**Background**

Small land-survey offices measure quarries, roofs and building sites with hired instruments, usually with one person and one van. They need a folding survey quadcopter with tall landing gear, so that an instrument can hang beneath it. The maker is a small equipment firm with a general machine, sheet-metal and printing shop, and the usual subcontractors for mouldings, castings, composites, coatings and electronics.

**Goals**

- Lift an instrument of up to 2.72 kg and 300 mm depth, clear of the ground when parked.
- Hover for 15 minutes with it, with a fifth of the charge left.
- Land at full load on level ground at 0.6 m/s without damage.
- Aim a small camera anywhere from the horizon to straight down.
- Fix its position by satellite to centimetres, and sense obstacles all round.
- Fold, unfold and change batteries without tools.
- Let a button on the aircraft, or the radio, stop the motors even if the flight computer hangs.

**Constraints**

- Ready to fly: within a 1.8 m circle and 750 mm high.
- Folded: within 850 x 750 mm in plan, and 750 mm high.
- At most 9.5 kg with battery and camera, without instrument.
- Battery: the offices' own packs, 215 x 95 x 75 mm, 2.59 kg, 22.8 V, 25 Ah.
- Instruments: four M4 screws on a 60 mm square; 24 V at 1.5 A; HDMI, serial and servo signals.
- Camera: 48 x 60 x 46 mm, 140 g.
- Work in light rain.
- 60 aircraft a year. Works cost at most 7,000 euros without battery and instrument; tooling at most 20,000 euros in all.

# The design

**Loads that size everything**

1. *Thrust.* I plan on 8.29 kg with battery and camera. With 2.72 kg of instrument that is 11.01 kg, or 108 N: 27 N per rotor in hover. For gusts I want twice the weight, so each rotor must peak near 54 N. The motors chosen give 56 N, which becomes the arm's load case.

2. *Height.* The instrument needs 300 mm. The payload plate's underside stands 354 mm above the ground, which leaves room for skids that flex and for rough grass.

**Where the arms go**

3. *Arms fold downwards.* Folding them back along the flanks is the usual alternative. But an arm reaches 413 mm from its pivot, and two pivots on one flank are only 247 mm apart, so the arms would cross. The tall legs already provide height: folded down, the pods end 57 mm above the floor. That also limits the arm's length.

4. *Rotors hang under cranked arms.* With motors on top, folded propellers would lie outside the arms; hung below, they lie inside, protected. A straight arm would be simpler, but would put the discs about 47 mm lower, near 438 mm, just where the belly's obstacle scanners look. The crank lifts them to 485 mm.

5. *470 mm propellers on a 1,067 mm motor diagonal.* Tip to tip that is 1,537 mm. Hover power rises as diameter falls: 380 mm propellers would need about 1.24 times the power and leave nothing in hand over 15 minutes.

6. *Blades fold too.* On a folded arm, a rigid propeller parked upright would reach 123 mm below the floor; parked level, neighbours would collide.

**An arm that is stiff and cheap**

7. *Two pressed 5052 shells, 0.8 mm thick, welded along the crease.* Hand-laid carbon would be lighter, but 240 arms a year means hours of labour on each, against the cost aim. All four arms are alike, so one pair of press tools serves them. Past the root spigot the moment is 56 N x 0.311 m = 17.4 N m; on a section modulus of about 1,450 mm³ that is 12 MPa. Stiffness governs. Two 1 mm ribs hold the crank's shape, for estimated first modes of 86 and 97 Hz against 75 Hz in hover.

8. *The motor sits on a 5 mm cross* welded into the pod. Its four legs leave the motor's vents open, and air enters through the pod's roof.

**A hinge whose lock carries no thrust**

9. *Thrust closes the joint on a stop.* The moment at the pivot is 56 N x 0.3585 m = 20 N m. The 7075 root fitting bears on its base 52 mm above the pivot, with about 380 N. A lock pin 24 mm from the pivot would carry 840 N instead. The 5 mm pin therefore has a 5.2 mm hole and only stops the arm dropping. It is a bought index plunger that springs in, open and folded.

10. *Two 1.5 mm 7075 decks, 68 mm apart,* take that moment as a couple of about 290 N (20 N m / 0.0695 m). The milled hinge bases tie them together.

**Rotor drive**

11. *Direct-drive outrunners.* Rated torque is 0.65 N m at 4,500 rpm for 28 N, and peak 1.3 N m at 6,400 rpm for 56 N. At 0.0205 N m per ampere that is 32 A and 63 A, within an 80 A controller. Two 6 x 15 x 5 bearings carry the shaft.

12. *Blade pins in double shear.* At 6,400 rpm a 22 g blade, with its centre near 100 mm, pulls 0.022 x 670² x 0.1 = 990 N. Hub and hub plate share it on a 5 mm shoulder.

**Legs and payload**

13. *Skids are the springs.* Each is an 18 x 0.8 mm 7075 tube with 262 mm from tee to cap centre, or 19 N/mm per end. At 0.6 m/s and full load they flex about 9 mm, at 167 N per cap and 246 MPa. The 30 x 0.8 mm strut sees 334 N x 188 mm, or 120 MPa, if the skids slide freely.

14. *Payload and camera share a damped cage.* Four posts are held in silicone at the deck and again at the belly floor, so they can't pivot. Washers 15 mm wide cover the deck's 10 mm holes, so a torn damper drops nothing. A 0.04 N m gimbal motor tilts the camera about its body's centre: even 10 mm out of balance, 0.16 kg needs only 0.016 N m.

**Sky, surroundings and stopping**

15. *The satellite antenna stands 115 mm above the upper deck,* under a nylon cover on two fins, away from heavy currents. One scanner looks astern from a mast; five look out from the belly: ahead, to each side, and at 45° through its bevelled front corners. Without the corner pair, the fans would meet only beyond about 1.2 m from the middle, and beyond 2 m where struts clip the side fans' front edges.

16. *A solid-state main switch* opens on the button or the radio's stop output, each with its own lead.

17. *The motors' wiring stays inside.* Three phase leads per arm pass through base, fitting and ribs with slack for the fold. Side vents have baffles open only below.

**Making 60 a year**

- Covers, walls, tees and camera mount: sintered PA12. An injection tool at an assumed 12,000 euros would add 200 euros to each of the first year's aircraft, and several would break the tooling limit.
- Decks, plates and ribs: laser-cut aluminium; the battery tray is also folded.
- Hinge bases, root fittings and hubs: milled, with working bores and faces cut together. Leg sockets: milled and bored, and slit last.
- Pod rings and posts: turned. Struts and skids: sawn tube.
- Skid caps: moulded foam. Lenses: printed PETG.
- Bought: motors, blades, controllers, flight controller, radio, scanners, plungers, bushes, dampers and connectors.

**Assembly and service**

1. Press nuts and standoffs into the decks. Build up the lower deck with bases, sockets, controllers, power board and walls.
2. Weld and paint the arms; bond in fittings and rings; fit the motors.
3. Plug in and pin each arm while the frame is open, then close the upper deck.
4. Fit legs, rear shell, belly, payload cage and balanced propellers.
5. Connect the last plugs through the service opening, which the battery tray then shuts.
6. To change a pack, switch off, undo one thumb screw, slide the hood forward, and open two straps and a plug.

**Check against the brief**

- Payload 2.72 kg: 112 N rated and 224 N peak against 108 N; to be tested.
- Instrument depth: met, 354 mm.
- Hover: shafts take 4 x 306 W; with 280 W for losses and electronics, 66 A. 0.8 x 25 Ah / 66 A = 18 minutes; to be tested.
- Landing: to be tested; by calculation the skids flex 9 of the 10 mm below them. The foam caps' squeeze comes on top and must be worked out; if the tubes touch, the caps must be thicker or firmer.
- Camera: met, 15° above the horizon to 105° down.
- Position accuracy: to be tested.
- Obstacles: to be tested; counted from the nose to either side, the six flat 100° fans cover 0 to 50°, 0 to 95°, 50 to 140° past the strut, and 130 to 180°. The narrowest overlap, 10° between side and stern, closes 0.74 m from the middle, within the rotor tips' 0.77 m.
- Folding and battery without tools: met.
- Independent stop: to be tested; neither lead passes through the flight controller.
- Open size: met, 1,537 mm circle, 676 mm high.
- Folded size: met, 728 x 636 x 676 mm.
- Mass: met by estimate, 8.29 kg.
- Battery, instrument and camera interfaces: met in size, supply and signal ports; the 24 V converter gives 2 A. The offices must still tell us which plug their packs have; the aircraft's socket must match it.
- Light rain: to be tested; the motors are unsealed.
- Cost and tooling: not costed; parts, labour and tools need quotes before release. Shared arm tools, sintered covers and cut sheet serve them.

Trade-offs I accept, and weak spots that stay open:

- Continuous thrust exceeds full-load hover by only 4%, estimated from a like propeller. If a hot thrust run shows less, the motors must be larger.
- Losing one rotor loses the aircraft, so the rotor feeds have no fuses. It may fly only where nobody is underneath or within reach of its fall, and its manual must say so on the first page. Whether the offices can work like that on roofs and building sites is a question not yet put to them.
- Full speed, 107 Hz, passes through the arm's modes. The stresses at resonance aren't worked out yet; if they are too high, the arms must be stiffer.
- The motor plate's welds have little fatigue margin at top speed and full load. The cross must be deeper, with longer welds, sized and fatigue-tested through both arm modes; its added mass must still leave both well above hover's 75 Hz.
- The camera has no roll axis.
- An emergency stop also cuts the radio.

**Open points**

The model that follows still lacks this, and it holds up the release:

- stronger motor seats

design.py (build123d, millimetres) builds the pieces and their assembly, and ends with product, the parts list, where each made piece names the folder of its shop programs. Its other words: bodies: what moves as one, the first standing still; joins: how the copies of a body hold; joints: a tree, each at 0 in the pose drawn; stops: copies that meet at the end of a range; cables: drawn only; order: each copy with the way it comes from, and how far; show: about six seconds of the product at work; in_place: wound, tied or threaded where it sits; carries: the load of its use; yearly: how many are made in a year; spec: the ratings, loads, sizes and flows of such a product; drives: what moves each axis; tools: tool points with their payload; balances: it walks, flies, swims or balances. Part 1 of 3:

FILE: design.py
"""Folding survey quadcopter: cranked arms, rotors under the pods, antenna wing over the tail, two T legs. The nose points to +x."""
import math
from functools import cache
from itertools import accumulate

from build123d import *


# Axes
REACH = 1067 / 2
ROTOR_Z = 485
ARM_ANGLES = (-45, 45, 135, 225)  # front right, front left, rear left, rear right
SPIN = (1, -1, 1, -1)  # anticlockwise from above is 1
LOCK_SIDES = (-1, 1, -1, 1)  # each knob faces the flank
FOLD, BLADE_FOLD, TILT, TILT_OVER = 90, 90, 90, 15

DECK_T, DECK_HALF, DECK_RIM = 1.5, 132, 2.5
FLOOR_Z, FRAME_H = 460, 68
CEILING_Z = FLOOR_Z + FRAME_H
BELLY_TOP, DECK_TOP = FLOOR_Z - DECK_T, CEILING_Z + DECK_T
M3_CLEAR, M4_CLEAR, CLINCH_HOLE = 3.4, 4.5, 4.2
INSERT_D, INSERT_L, BOSS_D = 4, 6, 9
PILOT, SMALL_PILOT = 2.3, 1.7  # for thread-forming screws of 2.9 and 2.2
WALL_AT, WALL_END, PILLAR_D, PEG_D, WALL_PLAY = 127.5, 86, 6, 3, 0.4
PRINT_PLAY = 0.6  # on a diameter or width of a printed piece
PANEL_MID, PANEL_HALF = 54, 32
VENT, BAFFLE_GAP = (3, 42), 3
LIGHT_X, LIGHT_H, LIGHT_W = 12, 60, 10
LIGHT_BOARD, LIGHT_SCREW, LIGHT_BACK, LIGHT_PLUG = (24, 54), 22.5, 8, (6.5, 0)
LIGHT_GUIDE = (6, 34, 7)
BUTTON_AT, PANEL_HOLE = (-14, 16), 12.2

ARM_WALL, ARM_DEPTH, ARM_HALF, ARM_BLEND, WELD_GAP = 0.8, 48, 22, 6, 0.2
ROOT_X, ROOT_Z, CLIMB, CRANK_L = 206, 17.5, 51, 40
SPIGOT_L, GLUE_GAP, SPIGOT_SCREW, SPIGOT_WALL, SPIGOT_LAND = 26, 0.15, 15, 1.5, 4
SPIGOT_IN = ARM_WALL + GLUE_GAP
RIB_ROWS, RIB_T, RIB_HOLE = (2, 4), 1, 24  # two ribs keep the crank from flattening: first modes 86 and 97 Hz, over the 75 Hz of hover
# upper edge x, z; lower edge x, z; half width; how far the underside flares down into the pod
ARM_ROWS = [(230, 81, 258, 40, 22, 0), (247, 94, 268, 45, 22, 0), (270, 98, 283, 48, 22, 0), (305, 97, 307, 49, 22, 0),
            (360, 94, 360, 46, 22, 0), (420, 90, 420, 43, 22, 0), (468, 87, 468, 41, 25, 0), (498, 85, 498, 43, 35, 13)]
POD_R, POD_LIP_R, POD_TOP_R, POD_MOUTH = 55, 47, 46, 74
POD_Z, POD_CREASE, POD_TOP, POD_SEAM = 27, 65, 88, 64
ROOF_VENT_R, ROOF_VENT_D, ROOF_VENTS, DRIVER_HOLE = 30, 12, 10, 9  # the rotor draws air down through roof, motor and ring
RING_R, RING_H, RING_BORE, RING_PILOT_H, RING_RIM, RING_WEB = 46, 6, 71, 1.5, 1.5, 1
RING_PILOT_R = POD_MOUTH / 2 - GLUE_GAP
MOTOR_Z, MOTOR_PLATE_T, MOTOR_PCD, PLATE_R, PLATE_LEG, PLATE_EYE = 57, 5, 30, 11, 10, 14  # motor face: four M4 on a 30 circle
MOTOR_VENT_R, MOTOR_VENT_D = 16, 9
MOTOR_D, MOTOR_H, MOTOR_SEAT = 58, 36, 43
MOTOR_TOOTH, MOTOR_COIL, MOTOR_CAN, MAGNET_GAP = 4, 2, 2.4, 3  # twelve wound teeth, fourteen magnets in a steel can
BEARING_ZS = (0, 22)  # two 696 bearings

# Propeller 470 x 160; seat: two M3 at 12 with a pilot of 4
PROP_R, PROP_PITCH, BLADE_PIVOT, BLADE_ROOT_R, BLADE_T, WASHER_T = 235, 160, 18, 9.5, 6, 1
HUB_W, HUB_END_R, HUB_PLATE_T, HUB_SCREW, HUB_PILOT = 23, 7, 1.5, 6, 4
HUB_SEAT_D, HUB_STOP = 22, BLADE_PIVOT - BLADE_ROOT_R - 0.1
BLADE_PIN, BLADE_PIN_L, BLADE_SCREW_HOLE = 5, 16, 5.05  # the ground shoulder passes through plate and hub, in double shear
WAVE_T, WAVE_ROOM = 0.5, 0.7  # DIN 137 wave washer
HUB_GAP = BLADE_T / 2 + WASHER_T
HUB_FOOT = -HUB_GAP - WAVE_ROOM
HUB_BAR = BLADE_PIN_L - 0.1 - HUB_PLATE_T + HUB_FOOT - HUB_GAP
HUB_TOP = MOTOR_Z - MOTOR_SEAT
# radius, chord, thickness
BLADE_ROWS = [(33, 18, 5.4), (48, 26, 5), (70, 38, 4.4), (100, 43, 3.8), (140, 38, 3), (180, 30, 2.3), (215, 21, 1.7), (PROP_R, 10, 1.2)]

# Fold and lock
PIVOT_X, PIVOT_Z, LOCK_R, HEEL = 175, -15, 24, 10
LOCK_X = PIVOT_X + LOCK_R
LOCK_HOLES = [(LOCK_X, PIVOT_Z), (PIVOT_X, PIVOT_Z + LOCK_R)]  # open and folded; between them the pin rides on the fork's side, so it drops into both by itself
STOP_X, BASE_END, CHEEK_T, LOCK_LUG = PIVOT_X - HEEL, 192, 6, 8
FORK_HALF, FORK_T, FLANGE_T = 21, 2.6, 3
SPIGOT_DEEP = SPIGOT_L + FLANGE_T + 0.5
GAP_HALF = FORK_HALF + 1.1  # a bush's flange and 0.1 of play
BASE_HALF, BASE_BACK = GAP_HALF + CHEEK_T, STOP_X - CHEEK_T
BASE_SCREWS = [(x, s * (BASE_HALF - CHEEK_T / 2)) for x in (162, 187) for s in (1, -1)]
BASE_LOW, BASE_HIGH = FLOOR_Z - ROTOR_Z, CEILING_Z - ROTOR_Z
BASE_MID, BASE_WINDOW, CHEEK_POCKET, POCKET_Z, POCKET_R = (BASE_LOW + BASE_HIGH) / 2, (34, 58), (24, 36, 4.5), 13, 5.5
FORK_TOP, FORK_EYE, FORK_WALL, FORK_R = 39.5, (176.5, 25, 16), 2, 6.5
PIN_D, PIN_L, PIN_SEAT, PIN_PLAY, BUSH_D = 6, 55, 14, 0.04, 8  # shoulder screw ISO 7379: the cheek reaches well past the undercut below its head
PIN_HALF = (PIN_L - 0.1) / 2  # its nut bears on the shoulder, and doesn't pinch the fork
LOCK_HOLE = 5.2  # the pin drops in with the arm on its stop, and the stop alone takes the thrust
GUIDE_Z, GUIDE_L = 36.5, 7  # a screw high in each cheek: the fork's top runs in between their nylon tips
LOCK_THREAD, LOCK_THREAD_L, LOCK_PIN, LOCK_TRAVEL, LOCK_FLATS, LOCK_HEX, KNOB_D, KNOB_L = 10, 6.5, 5, 5, 13, 6, 21, 15  # index plunger for thin walls
M3_DEEP, M3_DRILL = 7.5, 10.5
LEAD_IN, PIN_CHAMFER = 0.4, 0.3

TRACK, SPLAY = 690, 22.5
STRUT_D, SKID_D, TUBE_WALL = 30, 18, 0.8
STRUT_FROM, STRUT_L, SKID_L = 12, 525, 616
CAP_D, CAP_L, CAP_END = 38, 62, 10
TEE_D, TEE_H, TEE_CROSS_D, TEE_CROSS_L, TEE_BOLT, TEE_CLAMP = 35, 66, 23, 50, 22, 57
TEE_PLAY, CROSS_GRIP, SPOT_D = 0.4, 34.8, 10
TEE_OPEN = 39
SOCKET_W, SOCKET_DEPTH, SOCKET_L, SOCKET_PLAY, SOCKET_BOLT, SOCKET_CLAMP = 36, 45, 47, 0.1, 34, 10
CLAMP_Y, EAR_Y, EAR_W, EAR_L, SLIT, SOCKET_EYE = 23, 29, 16, 18, 2, 16
SOCKET_BACK, SOCKET_FOOT, SOCKET_SCREWS = 104, 7, [(7, 109), (-7, 109)]
SOCKET_PINS, SOCKET_PIN_D, SOCKET_PIN_L = [(14, 114), (-14, 114)], 4, 6  # spring pins take the shear of a drifting landing

SKIN, THIN_SKIN, FIN_T, SEAM_X = 1.4, 1.1, 2, -35  # covers that carry nothing have the thin skin
# x; half width at the foot; half width and height of the crease; half width and height of the shoulder; its radius
HOOD_ROWS = [(SEAM_X, 90, 112, 578, 62, 624, 30), (20, 92, 112, 568, 61, 626, 34), (70, 92, 108, 560, 60, 627, 34), (120, 88, 101, 551, 58, 627, 32),
             (155, 80, 92, 545, 55, 621, 28), (185, 68, 78, 541, 50, 595, 24), (205, 57, 65, 539, 44, 562, 16), (214, 48, 55, 538, 38, 548, 10)]
HOOD_SPINE = [(-28, 630), (-18, 619), (160, 616), (160, 630)]  # a rib under the crown
FIN_ROWS = [(-38, 90, 112, 579, 63, 625), (-80, 86, 112, 597, 80, 648), (-125, 83, 111, 615, 95, 671), (-170, 82, 109, 628, 99, 680), (-217, 82, 107, 632, 99, 685)]
FIN_EDGE = [(-30, 520), (-30, 700), (-114, 700), (-114, 667), (-143, 637), (-214, 637), (-214, 633), (-198, 628), (-196, 621), (-110, 551, 14), (-150, 535), (-150, 520)]
COWL = [(-37, 624), (-72, 618), (-88, 535), (-151, 535)]
TAIL_FRONT, TAIL_Z = -146, 535
TAIL_ROWS = [(470, -176, 93, 14), (497, -194, 103, 18), (526, -168, 92, 14), (TAIL_Z, -154, 85, 5)]  # z, rear edge, half width, corner
WING_Z = 637
# z; rear at the middle, rear corner and its half width; flank and its half width; front and its half width
COVER_ROWS = [(WING_Z, -230, -222, 104, -152, 101, -90, 74), (658, -215, -208, 88, -152, 85, -104, 62), (676, -170, -167, 24, -148, 23, -132, 16)]
COVER_SCREWS = [(x, s * y) for x, y in ((-198, 74), (-122, 52)) for s in (1, -1)]
SHELL_SCREWS, SHELL_FEET = [(-138, 45), (-138, -45)], [(-28, 58), (-28, -58)]
HOOD_SCREW, HOOD_SCREW_FREE, TONGUE_Y, TONGUE_Z, TONGUE_L, TONGUE_W, ARCH_Z = (160, 0), 6, 24, 619.5, 12, 20, 617
DECK_NOSE = [(133, 56), (HOOD_SCREW[0] + 8, 14)]  # one flank of the wedge on which the hood centres
BELLY_Z, BELLY_HALF, BELLY_BEVEL = 417, 104, 35  # the front corners are bevelled for a scanner each
BELLY_ROWS = [(BELLY_Z, -112, 84, 90), (432, -DECK_HALF, 92, BELLY_HALF), (BELLY_TOP, -DECK_HALF, 103, BELLY_HALF)]  # z, rear, front, half width
BELLY_SCREWS = [(x, s * y) for x, y in ((-102, 48), (30, 80)) for s in (1, -1)]
BELLY_WAY, WING_WAYS = (69, 0), [(-136, 68), (-136, -68)]  # cable holes
PORT_PLATE, PORT_Z, PORT_SCREW = (74, 18), 446, 33
PORTS = [(-20.5, 15.8), (-2, 11), (11, 10.6), (23.5, 10.6)]  # y and width of HDMI, 24 V, serial, PWM with servo bus
PORT_H, PORT_PROUD, HDMI, HDMI_SHELL = 6.8, 0.5, (22, 19, 10), (15.2, 6.2)  # HDMI type A
TAIL_LENS = (20, 9)

# Payload
PAYLOAD_Z, PAYLOAD_PLATE, PAYLOAD_BOLTS = 356, (130, 144), 60
POST_D, POST_NECK, BRACE_TOP = 6, 5, 413
BRACE_WINDOW, BRACE_WINDOW_X = (84, 120), 11
BRACE_Z = BRACE_TOP - DECK_T
POSTS = [(sx * 59, sy * 66) for sx in (1, -1) for sy in (1, -1)]
DAMPER_D, DAMPER_HOLE, DAMPER_LIP = 12.4, 10, 2.5
POST_SHOULDER, POST_TOP = BELLY_TOP - DAMPER_LIP - WASHER_T, FLOOR_Z + DAMPER_LIP + WASHER_T
CAMERA, CAMERA_X, CAMERA_Z, CRADLE_T = (48, 60, 46), 93, 357, 5
TILT_MOTOR_D, TILT_MOTOR_L, TILT_SCREW, TILT_BORE, TILT_PLUG, BRACKET_T = 35, 16, 9, 7, 11, 6
CAMERA_PLUG = (10, 6, 16)  # micro HDMI and micro USB, on the camera's free side
STATOR_Y = -CAMERA[1] / 2 - CRADLE_T - TILT_MOTOR_L
BRACKET_SCREWS, BRACKET_HEAD, BRACKET_WAY = [(59, -44), (59, -28)], 8, (86, 391)
COLLAR_AT, COLLAR_Z, COLLAR_D, COLLAR_H, COLLAR_SCREW = POSTS[1], 366, 11, 10, (51.5, -70)

# Inside
BATTERY, BATTERY_X, TRAY_T, TRAY_LIP, PAD_T = (215, 95, 75), 39, 1, 10, 3
TRAY_TABS, TRAY_WINDOWS, TRAY_WINDOW = (60, 70), [(-83, 0), (-20, 0), (20, 0), (83, 0)], (34, 66)
TRAY_SCREWS = [(x, y) for x in (-68, 80) for y in (-39, 39)]
TRAY_CORNERS = (4, 6)
STRAP_XS, STRAP_W, STRAP_T = (-52, 52), 20, 1.5
BOARD_T, POWER_BOARD, STACK, STACK_LOW, STACK_HIGH = 1.6, (84, 124), 45, 6.5, 15
BOARD_R, BOARD_Z = 3, FLOOR_Z + STACK_LOW
CARRIER_Z = BOARD_Z + BOARD_T + STACK_HIGH
BATTERY_PADS, BATTERY_HOLE = [(8, 52), (-8, 52)], 5
ESC_PADS = [(35, 41), (25, 54)]
POWER_PLUGS, PLUG_H = [(36, 0), (-36, 0), (36, -30), (36, 22), (36, 11), (36, -10), (36, -20)], 8  # 5 V A, 5 V B, two lights, radio, tilt motor, camera
FEED_PLUG, FEED_PLUG_AT = (7.9, 8.5, 16.5), (0, -55)
FEED_PINS = [(FEED_PLUG_AT[0] + s * 3.96 / 2, FEED_PLUG_AT[1]) for s in (-1, 1)]  # JST VH
SUPPLY_PLUG, SUPPLY_PLUG_AT = (5.75, 7.4, 9.8), (16, -15)  # 24 V in: the tail light's lead doesn't fit it
SUPPLY_PINS = [(SUPPLY_PLUG_AT[0], SUPPLY_PLUG_AT[1] + s * 2.5 / 2) for s in (-1, 1)]  # JST XH
PORT_PLUG, HARNESS_PLUG = (16, 15), (17, 0)  # tail light; signals
PORT_BOARD, PORT_BOARD_AT, PORT_BOARD_SCREWS = (44, 44), (-108, 11.5, 441.5), [(2, 17.5), (2, -17.5)]
XT30_AT = (-12, PORTS[1][0] - PORT_BOARD_AT[1])
XT30_PINS = [(XT30_AT[0], XT30_AT[1] + s * 2.5) for s in (-1, 1)]
GROMMET_HOLE, HARNESS_AT, HARNESS_HOLE = 20, [(-100, 64), (-100, -64)], 12
SCANNER_X, SCANNER_Z, SCANNER_SCREW = -126, 539, 32
MAST_D, MAST_TOP = 56, 597
SCANNER, LOW_SCANNER_Z, CORNER_SCANNER = (22, 36, 16), 436, (70, 80)  # six fans of 100 degrees close the circle: astern from the mast; ahead, abeam and between them from the belly, below the arms
EAR_T, EAR_OUT = 2, 4.5
ESC, ESC_X, ESC_POLE, ESC_PLUG = (46, 32, 15), 133, (-17, 3.6), (8, 16, 8)  # XT60
PHASE_PLUG, PHASE_PITCH, PLUG_IN, PLUG_GRIP, LUG_H = (18, 22, 9), 7, 8, 0.02, 5
AUTOPILOT, CARRIER, TAPE_T = (84, 38, 29), (60, 84), 1
BALL_D, BALL_H, BALL_NECK = 12, 8, 6  # 90 g on four damper balls swing at 20 Hz, and get a tenth of the rotors' shake
BALLS = [(sx * 21.5, sy * 34) for sx in (1, -1) for sy in (1, -1)]
AUTOPILOT_Z = CARRIER_Z + 2 * DECK_T + BALL_H + TAPE_T
PLUG_Z, PLUG_OUT = AUTOPILOT_Z + 7, 3
SIDE_PLUG, END_PLUG = AUTOPILOT[1] / 2 + PLUG_OUT, AUTOPILOT[0] / 2 + PLUG_OUT
RADIO, RADIO_AT = (30, 56, 13), (30, 15)
CONVERTER, CONVERTER_AT = (30, 50, 14), (-25, 0)
RANGER, RANGER_AT = (22, 30, 24), (-83, -48)
RECEIVER, RECEIVER_AT = (38, 26, 12), (-165, 45)
ANTENNA_D, ANTENNA_AT = 56, (-160, -22)
SENSOR, SENSOR_AT, SENSOR_SCREW, TERMINALS = (46, 24, 28), (2, 72), 19, (27, 12, 7)
SOCKET, SOCKET_AT, SOCKET_SCREW, SOCKET_RISE = (32, 15, 30), (46, 77), 10, 4  # on edge, with 20 for a finger between plug and pack
CONTACT_D, CONTACT_PITCH, CONTACT_L = 8, 13, 15  # QS8 class
UNIT_RISE = 8
UNIT_Z = BELLY_Z + SKIN + UNIT_RISE

# Places
ARMS = [Pos(0, 0, ROTOR_Z) * Rot(0, 0, a) for a in ARM_ANGLES]
ROOT = Pos(ROOT_X, 0, ROOT_Z) * Rot(0, 90 - CLIMB, 0)  # z runs up the crank
SIDES = [Rot(0, 0, 0), Rot(0, 0, 180)]
LEG = Pos(0, TRACK / 2, CAP_D / 2) * Rot(SPLAY, 0, 0)  # z runs up the strut
MOUTH = LEG * Pos(0, 0, STRUT_FROM + STRUT_L - SOCKET_DEPTH)
CHIN = Plane(((BELLY_ROWS[0][1] + BELLY_ROWS[1][1]) / 2, 0, (BELLY_ROWS[0][0] + BELLY_ROWS[1][0]) / 2), (0, 1, 0),
             (BELLY_ROWS[0][0] - BELLY_ROWS[1][0], 0, BELLY_ROWS[1][1] - BELLY_ROWS[0][1]))
STERN = Plane((-DECK_HALF, 0, PORT_Z), (0, 1, 0), (-1, 0, 0))
USB = Pos(-30, BELLY_HALF, PORT_Z) * Rot(-90, 0, 0)
CAMERA_PORTS = [Pos(0, CAMERA[1] / 2, z) * Rot(-90, 0, 0) for z in (4, -4)]
PHASE_SOCKET = Pos(ESC[0] / 2, 0, ESC[2] + PHASE_PLUG[2] / 2) * Plane.YZ.location
SCANNERS = [Pos(SCANNER_X, 0, MAST_TOP) * Rot(0, 0, 180), Pos(86, 0, LOW_SCANNER_Z),
            *(Pos(-88, s * (BELLY_HALF - SCANNER[0] / 2), LOW_SCANNER_Z) * Rot(0, 0, 90 * s) for s in (1, -1)),
            *(Pos(CORNER_SCANNER[0], s * CORNER_SCANNER[1], LOW_SCANNER_Z) * Rot(0, 0, 45 * s) for s in (1, -1))]
AERIAL, AERIALS = (7, 47, 1), [Pos(-58, 97 * s, 561) * Rot(68 * s, 0, 0) for s in (1, -1)]  # upright inside the nylon fins, leaning apart
UP = (Align.CENTER, Align.CENTER, Align.MIN)
CUT, KEEP = Mode.SUBTRACT, Mode.INTERSECT


def level(z):
    return Plane.XY.offset(z)


def polar(r, angles, x=0):
    return [(x + r * math.cos(math.radians(a)), r * math.sin(math.radians(a))) for a in angles]


def square(side, x=0):
    return [(x + sx * side / 2, sy * side / 2) for sx in (1, -1) for sy in (1, -1)]


def spot(place, x, y, z=0):
    return tuple((place * Pos(x, y, z)).position)


def ears(size, at=(0, 0)):
    """The two screw holes of a boxed unit."""
    return [(at[0], at[1] + s * (size[1] / 2 + EAR_OUT)) for s in (1, -1)]


def outline(corners, inset=0):
    """A face through corners (x, y) or (x, y, radius), drawn smaller by inset all round."""
    points = [Vector(c[0], c[1]) for c in corners]
    hand = math.copysign(1, sum(a.cross(b).Z for a, b in zip(points, points[1:] + points[:1])))
    runs = []
    for k, corner in enumerate(corners):
        a, b = (points[k] - points[k - 1]).normalized(), (points[(k + 1) % len(points)] - points[k]).normalized()
        turn = math.atan2(a.cross(b).Z, a.dot(b))
        p = points[k] + Vector(-a.Y - b.Y, a.X + b.X) * (hand * inset / (1 + a.dot(b)))
        if len(corner) == 2:
            runs.append([p])
            continue
        r = max(corner[2] - inset * math.copysign(1, turn * hand), 1)
        leg = r * math.tan(abs(turn) / 2)
        runs.append([p - a * leg, p + (b - a).normalized() * (math.hypot(r, leg) - r), p + b * leg])
    edges = []
    for run, following in zip(runs, runs[1:] + runs[:1]):
        edges += [Edge.make_three_point_arc(*run)] if len(run) == 3 else []
        edges.append(Edge.make_line(run[-1], following[0]))
    return Face(Wire(edges))


def eased(rows, count):
    """Rows at even steps, on curves that pass through the given ones without overshoot."""
    steps = [math.dist(a, b) for a, b in zip(rows, rows[1:])]
    starts = [0, *accumulate(steps)]
    rates = [[(v - u) / h for u, v in zip(a, b)] for a, b, h in zip(rows, rows[1:], steps)]
    slopes = [rates[0], *([2 * p * q / (p + q) if p * q > 0 else 0 for p, q in zip(a, b)] for a, b in zip(rates, rates[1:])), rates[-1]]
    out = []
    for i in range(count):
        s = starts[-1] * i / (count - 1)
        k = max(j for j in range(len(steps)) if starts[j] <= s)
        t, h = (s - starts[k]) / steps[k], steps[k]
        out.append([(1 + 2 * t) * (1 - t) ** 2 * a + t * (1 - t) ** 2 * h * p + t * t * (3 - 2 * t) * b + t * t * (t - 1) * h * q
                    for a, b, p, q in zip(rows[k], rows[k + 1], slopes[k], slopes[k + 1])])
    return out


def skin(sections, ruled=False):
    """A solid through (plane, face) pairs."""
    return Solid.make_loft([face.outer_wire().moved(plane.location) for plane, face in sections], ruled)


def prism(plane, corners, amount, both=False, mode=Mode.ADD):
    with BuildSketch(plane) as sketch:
        add(outline(corners))
    extrude(sketch.sketch, amount, dir=plane.z_dir, both=both, mode=mode)


def bosses(plane, spots, d, amount, both=False, mode=Mode.ADD):
    with BuildSketch(plane) as sketch:
        with Locations(*spots):
            Circle(d / 2)
    extrude(sketch.sketch, amount, both=both, mode=mode)


def holes(plane, spots, d, amount, both=False):
    bosses(plane, spots, d, amount, both, CUT)


def pads(plane, spots, w, h, amount, r=0, both=False, mode=Mode.ADD):
    with BuildSketch(plane) as sketch:
        with Locations(*spots):
            RectangleRounded(w, h, r) if r else Rectangle(w, h)
    extrude(sketch.sketch, amount, both=both, mode=mode)


def turned(corners, plane=Plane.XY, mode=Mode.ADD, inset=0):
    """A profile of (radius, height) revolved about the plane's normal."""
    with BuildSketch(Plane(plane.origin, plane.x_dir, -plane.y_dir)) as sketch:
        add(outline(corners, inset))
    revolve(sketch.sketch, Axis(plane.origin, plane.z_dir), mode=mode)


def tapped(plane, spots, d, core, deep, drilled):
    """Blind threads that run down from the plane, with the tap drill's hole and point below them."""
    for x, y in spots:
        turned([(0, 0), (d / 2, 0), (d / 2, -deep), (core / 2, -deep), (core / 2, 0.3 * core - drilled), (0, -drilled)], Plane(plane.location * Pos(x, y)), CUT)


def arm_section(depth=ARM_DEPTH, half=ARM_HALF, inset=0, flare=0, corner=8):
    """Six sides with soft edges and a crease along each flank."""
    flat = 0.62 * half
    return outline([(depth / 2 + flare, -flat, corner), (depth / 2 + flare, flat, corner), (0, half, 12), (-depth / 2, flat, corner), (-depth / 2, -flat, corner), (0, -half, 12)], inset)


def arm_rows():
    """The arm beyond the straight length that takes the spigot."""
    return eased([(*spot(ROOT, -ARM_DEPTH / 2, 0, CRANK_L)[::2], *spot(ROOT, ARM_DEPTH / 2, 0, CRANK_L)[::2], ARM_HALF, 0)] + ARM_ROWS, 22)


def arm_station(x1, z1, x0, z0, half, flare, inset=0):
    """Plane and section at one row."""
    down = Vector(x0 - x1, 0, z0 - z1)
    return Plane(((x0 + x1) / 2, 0, (z0 + z1) / 2), down, down.cross(Vector(0, 1, 0))), arm_section(down.length, half, inset, flare)


@cache
def arm_form(inset=0, past=0):
    """Arm and pod, blended, less inset all round; the root runs on by past."""
    with BuildPart(mode=Mode.PRIVATE) as form:
        with BuildSketch(Plane(ROOT).offset(-past)):
            add(arm_section(inset=inset))
        extrude(amount=CRANK_L + past)
        add(skin([arm_station(*row, inset) for row in arm_rows()]))
        turned([(-inset, POD_Z), (POD_LIP_R, POD_Z, 3.2), (POD_R, POD_CREASE, 10), (POD_TOP_R, POD_TOP, 7), (-inset, POD_TOP)], Plane((REACH, 0, 0)), inset=inset)
        fillet([edge for edge in form.edges().filter_by(GeomType.BSPLINE) if edge.bounding_box().min.X > REACH - 2 * POD_R], ARM_BLEND + inset)
    return form.part


@cache
def above_seam():
    """All that lies above the crease along which the two shells meet."""
    middle = [((x0 + x1) / 2, (z0 + z1) / 2) for x1, z1, x0, z0, *_ in arm_rows() if x0 < REACH - POD_R - 20] + [(REACH - POD_R - 8, POD_SEAM)]
    back = spot(ROOT, 0, 0, -100)[::2]
    with BuildPart(mode=Mode.PRIVATE) as above:
        with BuildSketch(Plane.XZ):
            with BuildLine():
                Spline(*middle)
                Polyline(middle[-1], (REACH + 150, POD_SEAM), (REACH + 150, 250), (back[0], 250), back, middle[0])
            make_face()
        extrude(amount=150, both=True)
    return above.part


def roof_holes():
    """Spots and diameter of the vents, and of the holes through which the motor's screws go in."""
    return [(polar(ROOF_VENT_R, range(0, 360, 360 // ROOF_VENTS), REACH), ROOF_VENT_D), (polar(MOTOR_PCD / 2, ARM_ANGLES, REACH), DRIVER_HOLE)]


def arm_shell(upper):
    lift = WELD_GAP / 2 if upper else -WELD_GAP / 2
    with BuildPart() as shell:
        add(arm_form(0, -GLUE_GAP))
        add(arm_form(ARM_WALL, 1), mode=CUT)
        add(Pos(-lift * math.tan(math.radians(CLIMB / 2)), 0, lift) * above_seam(), mode=KEEP if upper else CUT)
        holes(Plane(ROOT * Plane.YZ.location), [(0, SPIGOT_SCREW)], M3_CLEAR, ARM_DEPTH / 2 + 1, both=True)
        holes(level(POD_Z), [(REACH, 0)], POD_MOUTH, ARM_WALL)
        for spots, d in roof_holes():
            holes(level(POD_TOP), spots, d, -ARM_WALL)
    return shell.part


def make_upper_arm():
    return arm_shell(True)


def make_lower_arm():
    return arm_shell(False)


def make_arm_rib(row):
    with BuildPart() as rib:
        with BuildSketch():
            add(arm_station(*arm_rows()[row], ARM_WALL + 0.1)[1])
            Circle(RIB_HOLE / 2, mode=CUT)
        extrude(amount=RIB_T)
    return rib.part


def hood_section(foot, wide, crease, shoulder, top, r, inset=0):
    crown = top + shoulder / 28
    return outline([(foot, DECK_TOP), (wide, crease, 5), (shoulder, top, r), (0, crown, 250), (-shoulder, top, r), (-wide, crease, 5), (-foot, DECK_TOP)], inset)


def make_battery_hood():
    rows = eased(HOOD_ROWS, 16)
    room = []
    for k, (x, *row) in enumerate(rows):
        a, b = rows[max(k - 1, 0)], rows[min(k + 1, len(rows) - 1)]
        shift = -1 if k == 0 else -THIN_SKIN if k == len(rows) - 1 else 0
        room.append((Plane.YZ.offset(x + shift), hood_section(*row, THIN_SKIN * math.hypot(1, (b[5] - a[5]) / (b[0] - a[0])))))
    with BuildPart() as hood:
        add(skin([(Plane.YZ.offset(x), hood_section(*row)) for x, *row in rows]))
        with BuildPart(mode=CUT):
            add(skin(room))
            prism(Plane.XZ, HOOD_SPINE, 1, both=True, mode=CUT)
        prism(level(DECK_TOP - 1), [(-40, -88.5), (80, -88.5), (152, -76, 6), (152, 30), (163, 38, 6), (163, 70, 6), (152, 76, 6), (80, 88.5), (-40, 88.5)], 5, mode=CUT)  # open over the battery and its leads
        bosses(level(DECK_TOP + 0.5), [HOOD_SCREW], BOSS_D + 2, HOOD_SCREW_FREE + INSERT_L + 3)
        pads(level(DECK_TOP), [(HOOD_SCREW[0] - 6, 0)], 18, 6, HOOD_SCREW_FREE, r=2.9, mode=CUT)  # the loose screw's thread stands in this slot
        holes(level(DECK_TOP + HOOD_SCREW_FREE), [HOOD_SCREW], INSERT_D, INSERT_L + 2)
        tip, half = SEAM_X - TONGUE_L, TONGUE_W / 2
        tongue = [(tip, TONGUE_Z - 2.5), (SEAM_X + 6, TONGUE_Z - 2.5), (SEAM_X + 14, 625.1), (SEAM_X + 1, 624.7), (SEAM_X + 1, TONGUE_Z), (tip + 3, TONGUE_Z), (tip, TONGUE_Z - 1)]
        for side in (1, -1):  # pointed tongues find the notches of the shell's arch, and two lugs the deck's nose
            y = side * TONGUE_Y
            with BuildPart():
                prism(Plane.XZ.offset(-y), tongue, half, both=True)
                for s in (1, -1):
                    prism(level(TONGUE_Z), [(tip, y + 2 * s), (SEAM_X - 4, y + s * half), (tip, y + s * half)], -3, mode=CUT)
            a, b = (Vector(x, side * y, DECK_TOP + 0.5) for x, y in DECK_NOSE)
            pads(Plane(b, a - b, (0, 0, 1)), [(12, -side * (1.5 + PRINT_PLAY / 2))], 12, 3, -3.5, r=1.4)
    return hood.part


def fin(side):
    sections = []
    for x, foot, wide, crease, shoulder, top in FIN_ROWS:
        lean = Vector(wide - shoulder, crease - top).normalized() * FIN_T
        corners = [(foot, DECK_TOP), (wide, crease, 6), (shoulder, top), (shoulder + lean.Y, top - lean.X), (wide - 1.2 * FIN_T, crease, 4), (foot - 1.1 * FIN_T, DECK_TOP)]
        sections.append((Plane.YZ.offset(x), outline([(side * c[0], *c[1:]) for c in corners])))
    return skin(sections)


def between_fins():
    halves = [(x, [(foot - 1.2, DECK_TOP), (wide - 1.8, crease), (shoulder - 1, top - 0.6)]) for x, foot, wide, crease, shoulder, top in FIN_ROWS]
    return skin([(Plane.YZ.offset(x), outline(half + [(-y, z) for y, z in half[::-1]])) for x, half in halves])


def tail(inset=0):
    front = TAIL_FRONT + 3 * inset
    lifts = (inset, 0, 0, -inset)
    return skin([(level(z + lift), outline([(front, half), (rear, half, r), (rear - 4, 0, 300), (rear, -half, r), (front, -half)], 1.4 * inset))
                 for (z, rear, half, r), lift in zip(TAIL_ROWS, lifts)], ruled=True)


def cover_plan(middle, rear, wide, flank, waist, front, narrow, inset=0):
    half = [(front, narrow, 8), (flank, waist, 12), (rear, wide, 7)]
    return outline(half + [(middle, 0, 60)] + [(x, -y, r) for x, y, r in half[::-1]], inset)


def make_body_shell():
    arch = Plane.YZ.offset(SEAM_X - 0.5)
    floor, posts = level(WING_Z), square(SCANNER_SCREW, SCANNER_X)
    units = ears(RECEIVER, RECEIVER_AT) + ears((ANTENNA_D, ANTENNA_D), ANTENNA_AT)
    with BuildPart() as shell:
        under = [(x + dx, z - dz) for (x, z), dx, dz in zip(COWL, (0, THIN_SKIN, THIN_SKIN, 0), (THIN_SKIN, THIN_SKIN, SKIN, SKIN))]
        prism(Plane.XZ, COWL + under[::-1], 120, both=True)  # cowl behind the battery, and tail deck
        pads(floor, [(-166, 0)], 94, 240, -SKIN)
        add(between_fins(), mode=KEEP)
        with BuildPart():
            add([fin(1), fin(-1)])
            prism(Plane.XZ, FIN_EDGE, 120, both=True, mode=KEEP)
            with BuildSketch(Plane.XZ):  # a slot in each fin
                with Locations((-114, 630)):
                    SlotOverall(34, 9, rotation=20)
            extrude(amount=120, both=True, mode=CUT)
        with BuildSketch(floor):  # the wing's floor
            add(cover_plan(*COVER_ROWS[0][1:], -0.5))
        extrude(amount=-SKIN)
        add(tail() - tail(THIN_SKIN))
        with BuildSketch(arch):  # arch at the hood's seam
            add(hood_section(*HOOD_ROWS[0][1:], -0.8))
            add(outline([(52, 520), (52, 542), (80, 542, 5), (99, 577, 5), (56, ARCH_Z, 8), (-56, ARCH_Z, 8), (-99, 577, 5), (-80, 542, 5), (-52, 542), (-52, 520)]), mode=CUT)
            with Locations((0, DECK_TOP - 5)):
                Rectangle(240, 10, mode=CUT)
            with Locations((TONGUE_Y, ARCH_Z), (-TONGUE_Y, ARCH_Z)):
                Rectangle(TONGUE_W + PRINT_PLAY, 2 * (TONGUE_Z - ARCH_Z) + PRINT_PLAY, mode=CUT)
        extrude(amount=-3)
        pads(level(DECK_TOP), [(x - 2, y) for x, y in SHELL_FEET], 14, 10, 2.5, r=1)  # feet and bosses
        holes(level(DECK_TOP), SHELL_FEET, M3_CLEAR, 3)
        bosses(level(DECK_TOP), SHELL_SCREWS, BOSS_D, 9)
        holes(level(DECK_TOP), SHELL_SCREWS, INSERT_D, INSERT_L + 1.5)
        bosses(level(SCANNER_Z), posts, BOSS_D, -6)
        holes(level(SCANNER_Z), posts, M3_CLEAR, -6)
        for place in AERIALS:  # flat seats for the radio's antennas
            pads(Plane(place), [(0, 0)], AERIAL[0] + 2, AERIAL[1] + 1, -2.2)
        bosses(floor, COVER_SCREWS, BOSS_D, 12)
        holes(floor.offset(12), COVER_SCREWS, INSERT_D, -INSERT_L - 2)
        bosses(floor, units, 7, UNIT_RISE)
        holes(floor, units, PILOT, UNIT_RISE)
        holes(floor, WING_WAYS, 10, -SKIN)  # cable ways
        holes(level(TAIL_Z), HARNESS_AT, 10, -SKIN)
    return shell.part


def make_top_cover():
    outside = skin([(level(z), cover_plan(*row)) for z, *row in COVER_ROWS], ruled=True)
    room = skin([(level(z - drop), cover_plan(*row, inset)) for (z, *row), drop, inset in zip(COVER_ROWS, (0, 1, THIN_SKIN), (1.5, 0.8, 0.3))], ruled=True)
    with BuildPart() as cover:
        add(outside)
        with BuildPart(mode=CUT):
            add(room)
            holes(level(WING_Z + 12), COVER_SCREWS, 10, 30)  # screw wells
        holes(level(WING_Z + 14), COVER_SCREWS, 6.6, 30)
        holes(level(WING_Z + 12), COVER_SCREWS, M3_CLEAR, 2)
    return cover.part


def belly_form(inset=0):
    lifts = (inset, inset / 2, 0)
    return skin([(level(z + lift), outline([(front, half - BELLY_BEVEL, 13), (front - BELLY_BEVEL, half, 13), (rear, half, 19),
                                            (rear, -half, 19), (front - BELLY_BEVEL, -half, 13), (front, BELLY_BEVEL - half, 13)], inset * share))
                 for (z, rear, front, half), lift, share in zip(BELLY_ROWS, lifts, (0.5, 1, 1))], ruled=True)


def make_belly_housing():
    floor, under = level(BELLY_Z + SKIN), level(BELLY_Z)
    units = ears(RADIO, RADIO_AT) + ears(CONVERTER, CONVERTER_AT) + ears(RANGER, RANGER_AT)
    board = [(PORT_BOARD_AT[0] + x, PORT_BOARD_AT[1] + y) for x, y in PORT_BOARD_SCREWS]
    with BuildPart() as belly:
        add(belly_form())
        add(belly_form(SKIN), mode=CUT)
        bosses(floor, BELLY_SCREWS, 10.5, BELLY_TOP - BELLY_Z - SKIN)  # screw wells and bosses
        holes(under, BELLY_SCREWS, 7.5, BELLY_TOP - BELLY_Z - 2.5)
        holes(level(BELLY_TOP), BELLY_SCREWS, M3_CLEAR, -3)
        bosses(floor, units, 7, UNIT_RISE)
        holes(floor, units, PILOT, UNIT_RISE)
        bosses(floor, board, 7, PORT_BOARD_AT[2] - BELLY_Z - SKIN)
        holes(level(PORT_BOARD_AT[2]), board, PILOT, -9)
        for place in SCANNERS[1:]:  # seats and windows of five laser scanners
            bosses(Plane(place), ears(SCANNER), 7, BELLY_Z + SKIN - LOW_SCANNER_Z)
            holes(Plane(place), ears(SCANNER), PILOT, -UNIT_RISE)
            pads(Plane(place).offset(-PRINT_PLAY / 2), [(10, 0)], SCANNER[0], SCANNER[1] + PRINT_PLAY, SCANNER[2] + PRINT_PLAY, mode=CUT)
        add(belly_form(), mode=KEEP)
        holes(Plane(USB), [(0, 0)], PANEL_HOLE, -SKIN)
        holes(under, POSTS, DAMPER_HOLE, SKIN)
        pads(under, [RANGER_AT], 15, 29, SKIN, r=7, mode=CUT)  # range finder's window
        holes(under, [BELLY_WAY], GROMMET_HOLE, SKIN)  # way of the camera's and the tilt motor's leads
        pads(under, [(x, 52) for x in range(-36, 4, 8)], 3, 26, SKIN, r=1.4, mode=CUT)  # vents
        bosses(STERN.offset(-SKIN), [(PORT_SCREW, 0), (-PORT_SCREW, 0)], 5, -8.5)
        holes(STERN, [(PORT_SCREW, 0), (-PORT_SCREW, 0)], SMALL_PILOT, -9)
        stern, back, seat = 1 - DECK_HALF, HDMI[0] - DECK_HALF + 0.3, PORT_Z - HDMI[2] / 2  # the HDMI socket's shelf and back stop
        prism(Plane.XZ.offset(-PORTS[0][0]), [(stern, seat), (back, seat), (back, seat + 3), (back + 3, seat + 3), (back + 3, seat - 2), (stern, seat - 2)], 7, both=True)
        prism(Plane.XZ.offset(-PORTS[0][0]), [(stern, seat), (back + 3, seat), (back + 3, BELLY_Z + 1), (BELLY_ROWS[0][1], BELLY_Z + 1), (stern, BELLY_ROWS[1][0] + 0.5)], 1, both=True)
        for y, w in PORTS:
            pads(STERN, [(y, 0)], w, PORT_H, -SKIN, mode=CUT)
        pads(STERN, [(PORTS[0][0], 0)], HDMI[1] + PRINT_PLAY, HDMI[2] + 0.4, -SKIN, mode=CUT)
        holes(CHIN, [(0, 0)], TAIL_LENS[1] - 0.5, -4)
    return belly.part


def make_strut():
    with BuildPart() as strut:
        with BuildSketch():
            Circle(STRUT_D / 2)
            Circle(STRUT_D / 2 - TUBE_WALL, mode=CUT)
        extrude(amount=STRUT_L)
        holes(Plane.XZ, [(0, TEE_BOLT - STRUT_FROM)], M3_CLEAR, STRUT_D, both=True)
        holes(Plane.YZ, [(0, STRUT_L - SOCKET_DEPTH + SOCKET_BOLT)], M3_CLEAR, STRUT_D, both=True)
    return strut.part


def make_skid():
    with BuildPart() as skid:
        with BuildSketch(Plane.YZ):
            Circle(SKID_D / 2)
            Circle(SKID_D / 2 - TUBE_WALL, mode=CUT)
        extrude(amount=SKID_L / 2, both=True)
    return skid.part


def make_skid_cap():
    r = CAP_D / 2
    with BuildPart() as cap:
        turned([(SKID_D / 2 + 1, 0), (r, 0, 6), (r, CAP_L, 7), (0, CAP_L), (0, CAP_L - CAP_END), (SKID_D / 2, CAP_L - CAP_END), (SKID_D / 2, 1)])
    return cap.part


def spot_faces(plane, z):
    """Seats for the head and the nut of a cross bolt."""
    for side in (1, -1):
        holes(plane.offset(side * CROSS_GRIP / 2), [(0, z)], SPOT_D, side)


def make_tee():
    bore, cross, end = (STRUT_D + TEE_PLAY) / 2, (SKID_D + TEE_PLAY) / 2, TEE_CROSS_L / 2
    with BuildPart() as tee:
        turned([(0, -7), (8, -7), (TEE_D / 2, 6, 8), (TEE_D / 2, TEE_H, 1), (0, TEE_H)])
        turned([(0, -end), (TEE_CROSS_D / 2, -end, 1), (TEE_CROSS_D / 2, end, 1), (0, end)], Plane.YZ)
        prism(Plane.YZ, [(10, TEE_CLAMP - 7), (EAR_Y + 3, TEE_CLAMP - 7, 4), (EAR_Y + 3, TEE_CLAMP + 7, 4), (10, TEE_CLAMP + 7)], EAR_W / 2, both=True)
        bosses(Plane.XZ, [(0, TEE_BOLT)], 8, CROSS_GRIP / 2, both=True)
        spot_faces(Plane.XZ, TEE_BOLT)
        turned([(0, STRUT_FROM), (bore, STRUT_FROM), (bore, TEE_H - 0.6), (bore + 0.6, TEE_H), (0, TEE_H)], mode=CUT)
        turned([(0, -end), (cross + 0.5, -end), (cross, 0.5 - end), (cross, end - 0.5), (cross + 0.5, end), (0, end)], Plane.YZ, CUT)
        prism(Plane.YZ, [(0, 0), *polar(TEE_CROSS_D, (270 - SPLAY - TEE_OPEN, 270 - SPLAY + TEE_OPEN))], end, both=True, mode=CUT)
        pads(level(TEE_H), [(0, CLAMP_Y)], SLIT, 24, -34, mode=CUT)
        holes(Plane.YZ, [(CLAMP_Y, TEE_CLAMP)], M4_CLEAR, EAR_W, both=True)
        holes(Plane.XZ, [(0, TEE_BOLT)], M3_CLEAR, TEE_D, both=True)
    return tee.part


def deck_corners():
    ear = [(BASE_BACK - DECK_RIM + 0.5, BASE_HALF + DECK_RIM, 6), (BASE_END, BASE_HALF + DECK_RIM, 2), (BASE_END, GAP_HALF - 0.5, 1), (STOP_X - 0.3, GAP_HALF - 0.5)]
    both = [(x, -y, *r) for x, y, *r in ear] + ear[::-1]
    return [[(*spot(arm, x, y)[:2], *r) for x, y, *r in both] for arm in ARMS]


def pillars():
    """Those of the side panels, then those of the end walls."""
    return [(a * (PANEL_MID + end), b * WALL_AT) for a, b in square(2) for end in (PANEL_HALF, -PANEL_HALF)] + [(a * WALL_AT, b * WALL_END) for a, b in square(2)]


def socket_pins():
    return [spot(side, *p)[:2] for side in SIDES for p in SOCKET_PINS]


def block_screws():
    return [(x + s * pitch, y) for (x, y), pitch in ((SENSOR_AT, SENSOR_SCREW), (SOCKET_AT, SOCKET_SCREW)) for s in (1, -1)]


def deck_holes():
    """What both decks have: the screws and pins of hinge bases and leg sockets."""
    holes(Plane.XY, [spot(arm, *p)[:2] for arm in ARMS for p in BASE_SCREWS], M3_CLEAR, DECK_T)
    holes(Plane.XY, [spot(side, *p)[:2] for side in SIDES for p in SOCKET_SCREWS], M4_CLEAR, DECK_T)
    holes(Plane.XY, socket_pins(), SOCKET_PIN_D, DECK_T)


def controller_screws():
    return [spot(arm, *p)[:2] for arm in ARMS for p in ears(ESC, (ESC_X, 0))]


def tray_nuts():
    return [(BATTERY_X + x, y) for x, y in TRAY_SCREWS]


def make_lower_deck():
    with BuildPart() as deck:
        prism(Plane.XY, sum(deck_corners(), []), DECK_T)
        deck_holes()
        pads(Plane.XY, [(65, 0), (-65, 0)], 62, 88, DECK_T, r=14, mode=CUT)  # windows
        holes(Plane.XY, POSTS, DAMPER_HOLE, DECK_T)
        holes(Plane.XY, square(STACK) + BELLY_SCREWS, CLINCH_HOLE, DECK_T)
        holes(Plane.XY, controller_screws() + pillars(), M3_CLEAR, DECK_T)
    return deck.part


def make_upper_deck():
    one, two, three, four = deck_corners()
    nose = [(x, -y, 6) for x, y in DECK_NOSE] + [(x, y, 6) for x, y in DECK_NOSE[::-1]]
    stern = [(-one[-1][0], 68, 4), (TAIL_FRONT + 1.5, 56, 4), (TAIL_FRONT + 1.5, -56, 4), (-one[-1][0], -68, 4)]
    with BuildPart() as deck:
        prism(Plane.XY, one + nose + two + three + stern + four, DECK_T)
        deck_holes()
        pads(Plane.XY, [(BATTERY_X + 5, 0)], 135, 102, DECK_T, r=3, mode=CUT)  # service opening, whose lid is the battery tray
        pads(Plane.XY, [(-85, 0)], 66, 96, DECK_T, r=14, mode=CUT)
        holes(Plane.XY, tray_nuts() + SHELL_FEET + [HOOD_SCREW], CLINCH_HOLE, DECK_T)
        holes(Plane.XY, SHELL_SCREWS + block_screws(), M3_CLEAR, DECK_T)
        holes(Plane.XY, pillars(), PEG_D + PRINT_PLAY, DECK_T)
        pads(Plane.XY, [SENSOR_AT], TERMINALS[0] + 1, TERMINALS[1] + 1, DECK_T, r=3, mode=CUT)
        holes(Plane.XY, HARNESS_AT + POSTS, HARNESS_HOLE, DECK_T)  # for leads, and for a driver to the dampers' screws
    return deck.part


def lead_in(plane, spots, d):
    for x, y in spots:
        turned([(0, 0), (d / 2 + LEAD_IN, 0), (d / 2, -LEAD_IN), (0, -LEAD_IN)], Plane(plane.location * Pos(x, y)), CUT)


def cheek(side, half):
    """The outer face of a cheek: x runs out along the arm, y is -z on the left side and +z on the right."""
    return Plane((0, side * half, 0), (1, 0, 0), (0, side, 0))


def cheek_corners():
    """The hinge base from the side, with the lug that carries the lock."""
    end, top = LOCK_X + LOCK_LUG, PIVOT_Z + LOCK_LUG
    return [(BASE_BACK, BASE_LOW), (end, BASE_LOW, LOCK_LUG), (end, top, LOCK_LUG), (BASE_END, top, POCKET_R), (BASE_END, BASE_HIGH), (BASE_BACK, BASE_HIGH)]


def make_hinge_base():
    end = LOCK_X + LOCK_LUG
    half = [(STOP_X, GAP_HALF), (end - LEAD_IN, GAP_HALF), (end, GAP_HALF + LEAD_IN)]
    with BuildPart() as base:
        prism(Plane.XZ, cheek_corners(), BASE_HALF, both=True)
        prism(level(BASE_LOW), half + [(x, -y) for x, y in half[::-1]], FRAME_H, mode=CUT)
        pads(Plane.YZ.offset(BASE_BACK), [(0, BASE_MID)], *BASE_WINDOW, CHEEK_T, r=POCKET_R, mode=CUT)  # the motor leads' way
        holes(Plane.XZ, [(PIVOT_X, PIVOT_Z)], PIN_D, BASE_HALF, both=True)
        holes(Plane.XZ, [(LOCK_X, PIVOT_Z)], LOCK_THREAD, BASE_HALF, both=True)  # M10 x 1 in both cheeks: one base serves both hands
        holes(Plane.XZ, [(PIVOT_X, GUIDE_Z)], 3, BASE_HALF, both=True)
        for side in (1, -1):
            pads(cheek(side, BASE_HALF), [(PIVOT_X, -side * POCKET_Z)], *CHEEK_POCKET[:2], -CHEEK_POCKET[2], r=POCKET_R, mode=CUT)
            holes(cheek(side, PIN_HALF), [(PIVOT_X, -side * PIVOT_Z)], PIN_SEAT, CHEEK_T)
            lead_in(cheek(side, PIN_HALF), [(PIVOT_X, -side * PIVOT_Z)], PIN_D)
        for face in (level(BASE_HIGH), Plane((0, 0, BASE_LOW), (1, 0, 0), (0, 0, -1))):
            tapped(face, BASE_SCREWS, 3, 2.5, M3_DEEP, M3_DRILL)
    return base.part


def fork_corners():
    """The root fitting from the side. Its back is the stop that thrust presses on, its sole the stop when folded."""
    sin, cos = math.sin(math.radians(CLIMB)), math.cos(math.radians(CLIMB))
    x, _, z = spot(ROOT, ARM_DEPTH / 2, 0)
    sole = PIVOT_Z - HEEL
    return [(STOP_X, sole, HEEL + 1), (x - (z - sole) * cos / sin, sole, 12), (x, z), (ROOT_X - (FORK_TOP - ROOT_Z) * sin / cos, FORK_TOP), (STOP_X, FORK_TOP, 2)]


def spigot_room():
    """Thin at the flanks, with a land for a screw above and below."""
    return arm_section(ARM_DEPTH - 2 * (SPIGOT_LAND - SPIGOT_WALL), inset=SPIGOT_IN + SPIGOT_WALL, corner=11)


def make_root_fitting():
    side = Plane(ROOT.inverse() * Plane.XZ.location)
    inner, wall = FORK_HALF - FORK_T, ARM_DEPTH / 2 - FORK_WALL
    with BuildPart() as fitting:
        prism(side, fork_corners(), FORK_HALF, both=True)
        prism(level(-FLANGE_T), [(wall, inner, FORK_R), (-60, inner), (-60, -inner), (wall, -inner, FORK_R)], -60, mode=CUT)
        with BuildSketch():
            add(arm_section(inset=SPIGOT_IN))
        extrude(amount=SPIGOT_L)
        chamfer(fitting.edges().group_by(Axis.Z)[-1], 2 * LEAD_IN)
        with BuildSketch(level(SPIGOT_L)):
            add(spigot_room())
        extrude(amount=-SPIGOT_DEEP, mode=CUT)
        holes(Plane.YZ, [(0, SPIGOT_SCREW)], 3, ARM_DEPTH, both=True)
        holes(side, [FORK_EYE[:2]], FORK_EYE[2], FORK_HALF, both=True)
        for x, z, d in [(PIVOT_X, PIVOT_Z, BUSH_D)] + [(x, z, LOCK_HOLE) for x, z in LOCK_HOLES]:
            holes(side, [(x, z)], d, FORK_HALF, both=True)
            for s in (1, -1):
                lead_in(Plane(ROOT.inverse() * cheek(s, FORK_HALF).location), [(x, -s * z)], d)
    return fitting.part

def make_motor_plate():
    """Its four legs seat in the lower shell's cone. They are deep, so that the rocking rotor doesn't flex the skin at their welds, and leave the motor's vents open"""
    slope = (POD_R - POD_LIP_R) / (POD_CREASE - POD_Z)
    seat = POD_LIP_R + slope * (MOTOR_Z - POD_Z) - ARM_WALL * math.hypot(1, slope)
    with BuildPart() as plate:
        with BuildSketch() as cross:
            Circle(PLATE_R)
            for angle in (45, -45):
                Rectangle(2 * POD_R, PLATE_LEG, rotation=angle)
            fillet([v for v in cross.vertices() if math.hypot(v.X, v.Y) < PLATE_R + 1 and abs(v.Y) > 1], 5)
            Circle(seat, mode=KEEP)
        extrude(amount=MOTOR_PLATE_T)
        holes(Plane.XY, [(0, 0)], PLATE_EYE, MOTOR_PLATE_T)
        holes(Plane.XY, polar(MOTOR_PCD / 2, ARM_ANGLES), M4_CLEAR, MOTOR_PLATE_T)
    return plate.part


def make_pod_ring():
    with BuildPart() as ring:
        turned([(RING_BORE / 2, -RING_WEB), (RING_R - RING_RIM, -RING_WEB), (RING_R - RING_RIM, -RING_H), (RING_R - LEAD_IN, -RING_H), (RING_R, LEAD_IN - RING_H), (RING_R, 0),
                (RING_PILOT_R, 0), (RING_PILOT_R, RING_PILOT_H - LEAD_IN), (RING_PILOT_R - LEAD_IN, RING_PILOT_H), (RING_BORE / 2, RING_PILOT_H)])
    return ring.part


def hub_outline():
    """A round middle, joined by tangents to a round end at each blade."""
    sin = (HUB_W / 2 - HUB_END_R) / BLADE_PIVOT
    tip, waist = HUB_W / 2 / sin, HUB_W / 2 / math.sqrt(1 - sin * sin)
    return [(tip, 0, HUB_END_R), (0, waist, HUB_W / 2), (-tip, 0, HUB_END_R), (0, -waist, HUB_W / 2)]


def make_propeller_hub():
    with BuildPart() as hub:
        prism(level(HUB_FOOT), hub_outline(), HUB_GAP + HUB_BAR - HUB_FOOT)
        bosses(level(HUB_TOP), [(0, 0)], HUB_SEAT_D, HUB_GAP + HUB_BAR - HUB_TOP)
        pads(level(HUB_FOOT), polar(HUB_STOP + 15, (0, 180)), 30, 30, HUB_GAP - HUB_FOOT, mode=CUT)  # the middle stops each blade at its fold
        holes(Plane.XY, polar(BLADE_PIVOT, (0, 180)), BLADE_PIN, HUB_TOP)
        lead_in(Plane((0, 0, HUB_GAP), (1, 0, 0), (0, 0, -1)), polar(BLADE_PIVOT, (0, 180)), BLADE_PIN)
        holes(Plane.XY, polar(HUB_SCREW, (90, 270)), M3_CLEAR, HUB_TOP, both=True)
        holes(Plane.XY, [(0, 0)], HUB_PILOT, HUB_TOP, both=True)
        lead_in(level(HUB_TOP), [(0, 0)], HUB_PILOT)
    return hub.part


def make_hub_plate():
    with BuildPart() as plate:
        prism(Plane.XY, hub_outline(), HUB_PLATE_T)
        holes(Plane.XY, polar(BLADE_PIVOT, (0, 180)), BLADE_SCREW_HOLE, HUB_PLATE_T)
        holes(Plane.XY, polar(HUB_SCREW, (90, 270)), M3_CLEAR, HUB_PLATE_T)
    return plate.part


def socket_corners():
    """The leg socket from the front: a foot on each deck, and the slanted barrel between them."""
    at = lambda y, z: spot(MOUTH, 0, y, z)[1:]
    back = lambda z: (at(-19, 0)[0] - (z - at(-19, 0)[1]) * math.tan(math.radians(SPLAY)), z, 4.5)
    neck, barrel = at(-12.6, SOCKET_L), SOCKET_W / 2 + 0.5
    return [(SOCKET_BACK, FLOOR_Z), (DECK_HALF + 2, FLOOR_Z), at(-17, 0), (*at(EAR_Y, 0), 3), (*at(EAR_Y, EAR_L), 3),
            (*at(barrel, EAR_L + 8), 4.5), (*at(barrel, SOCKET_L), 1), (*neck, 4.5), (neck[0] - (CEILING_Z - neck[1]) * math.tan(math.radians(SPLAY)), CEILING_Z), (SOCKET_BACK, CEILING_Z), (SOCKET_BACK, CEILING_Z - SOCKET_FOOT),
            back(CEILING_Z - SOCKET_FOOT), back(FLOOR_Z + SOCKET_FOOT), (SOCKET_BACK, FLOOR_Z + SOCKET_FOOT)]


def socket_plan():
    with BuildSketch(mode=Mode.PRIVATE) as plan:
        Circle(SOCKET_W / 2)
        Rectangle(SOCKET_W, 70, align=(Align.CENTER, Align.MAX))
        Rectangle(EAR_W, EAR_Y + 1, align=(Align.CENTER, Align.MIN))
        fillet([v for v in plan.vertices() if 1 < v.Y < EAR_Y], POCKET_R)
    return plan.sketch


def make_leg_socket():
    bore, pin = (STRUT_D + SOCKET_PLAY) / 2, SOCKET_PIN_D / 2
    with BuildPart() as socket:
        prism(Plane(MOUTH.inverse() * Plane.YZ.location), socket_corners(), SOCKET_W / 2, both=True)
        extrude(socket_plan(), 90, both=True, mode=KEEP)
        turned([(0, 0), (bore + LEAD_IN, 0), (bore, LEAD_IN), (bore, SOCKET_DEPTH), (SOCKET_EYE / 2, SOCKET_DEPTH), (SOCKET_EYE / 2, SOCKET_L), (0, SOCKET_L)], mode=CUT)
        pads(Plane.XY, [(0, 20)], SLIT, 30, SOCKET_L, mode=CUT)
        holes(Plane.YZ, [(CLAMP_Y, SOCKET_CLAMP)], M4_CLEAR, EAR_W)
        holes(Plane.YZ, [(CLAMP_Y, SOCKET_CLAMP)], 4, -EAR_W)
        holes(Plane.YZ, [(0, SOCKET_BOLT)], M3_CLEAR, SOCKET_W, both=True)
        spot_faces(Plane.YZ, SOCKET_BOLT)
        for z in (FLOOR_Z, CEILING_Z - SOCKET_FOOT):
            holes(Plane(MOUTH.inverse() * Pos(0, 0, z)), SOCKET_SCREWS, 4, SOCKET_FOOT)
        for face in (Pos(0, 0, CEILING_Z), Pos(0, 0, FLOOR_Z) * Rot(0, 180, 0)):
            for x, y in SOCKET_PINS:
                turned([(0, 0), (pin, 0), (pin, 0.6 * pin - SOCKET_PIN_L), (0, -SOCKET_PIN_L)], Plane(MOUTH.inverse() * face * Pos(x, y)), CUT)
    return socket.part


def wall(half, thickness, vents=()):
    """A wall between the decks, facing +z. Each pillar is screwed to the lower deck and only pegged in the upper one, with play, so it neither props the deck nor rattles."""
    pads(Plane.XY, [(0, 0)], 2 * half, FRAME_H - 2 * WALL_PLAY, thickness / 2, both=True)
    top, r, peg = FRAME_H / 2, PILLAR_D / 2, PEG_D / 2
    for x in (half, -half):
        pillar = Plane((x, 0, 0), (0, 0, 1), (0, 1, 0))
        turned([(0, -top), (r - LEAD_IN, -top), (r, LEAD_IN - top), (r, top - WALL_PLAY), (peg, top - WALL_PLAY), (peg, top + DECK_T - LEAD_IN), (peg - LEAD_IN, top + DECK_T), (0, top + DECK_T)], pillar)
        holes(pillar.offset(-top), [(0, 0)], PILOT, 9)
    if vents:  # behind them a baffle, open below, sheds what rain comes in
        pads(Plane.XY, [(x, 0) for x in vents], *VENT, thickness, r=1.4, both=True, mode=CUT)
        back, middle, wide = level(-thickness / 2), sum(vents) / len(vents), vents[-1] - vents[0] + VENT[0] + 1
        pads(back, [(middle, 0)], wide + 2, VENT[1] + 8, -BAFFLE_GAP - 1)
        pads(back, [(middle, -1)], wide, VENT[1] + 8, -BAFFLE_GAP, mode=CUT)


def make_end_wall():
    with BuildPart() as end:
        wall(WALL_END, THIN_SKIN)
    return end.part


def make_light_panel():
    screws = [(LIGHT_X, LIGHT_SCREW), (LIGHT_X, -LIGHT_SCREW)]
    with BuildPart() as panel:
        wall(PANEL_HALF, SKIN, (-20, -12, -4))
        pads(Plane.XY, [(LIGHT_X, 0)], LIGHT_GUIDE[0] + PRINT_PLAY, LIGHT_GUIDE[1] + PRINT_PLAY, SKIN, r=2, both=True, mode=CUT)
        bosses(Plane.XY, screws, 5.4, -LIGHT_BACK)
        holes(Plane.XY, screws, SMALL_PILOT, LIGHT_BACK, both=True)
    return panel.part


def make_left_light_panel():
    right = make_light_panel()
    with BuildPart() as panel:
        mirror(right, about=Plane.YZ)
    return panel.part


def make_switch_panel():
    with BuildPart() as panel:
        wall(PANEL_HALF, SKIN, (4, 12, 20))
        holes(Plane.XY, [BUTTON_AT], PANEL_HOLE, SKIN, both=True)
    return panel.part


def make_side_lens():
    with BuildPart() as lens:
        with BuildSketch(Plane.YZ):
            with BuildLine():
                ThreePointArc((-LIGHT_H / 2, 3), (0, 15), (LIGHT_H / 2, 3))
                Polyline((LIGHT_H / 2, 3), (LIGHT_H / 2, 0), (-LIGHT_H / 2, 0), (-LIGHT_H / 2, 3))
            make_face()
        extrude(amount=LIGHT_W / 2, both=True)
        fillet(lens.edges().filter_by(GeomType.CIRCLE), 2)
        pads(Plane.XY, [(0, 0)], *LIGHT_GUIDE[:2], -LIGHT_GUIDE[2], r=2)
    return lens.part


def make_tail_lens():
    w, h = TAIL_LENS
    with BuildPart() as lens:
        pads(Plane.XY, [(0, 0)], h + 1, w, 6, r=4.5)
        fillet(lens.edges().group_by(Axis.Z)[-1], 3)
        bosses(Plane.XY, [(0, 0)], h - 1, -3)
        turned([(0, -3), (2.6, -3), (2.6, 4.8, 2.4), (0, 4.8)], mode=CUT)  # takes a 5 mm lamp
    return lens.part


def make_port_plate():
    with BuildPart() as plate:
        pads(Plane.XY, [(0, 0)], *PORT_PLATE, DECK_T, r=2)
        for y, w in PORTS:
            pads(Plane.XY, [(y, 0)], w, PORT_H, DECK_T, r=0.5, mode=CUT)
        holes(Plane.XY, polar(PORT_SCREW, (0, 180)), 2.4, DECK_T)
    return plate.part
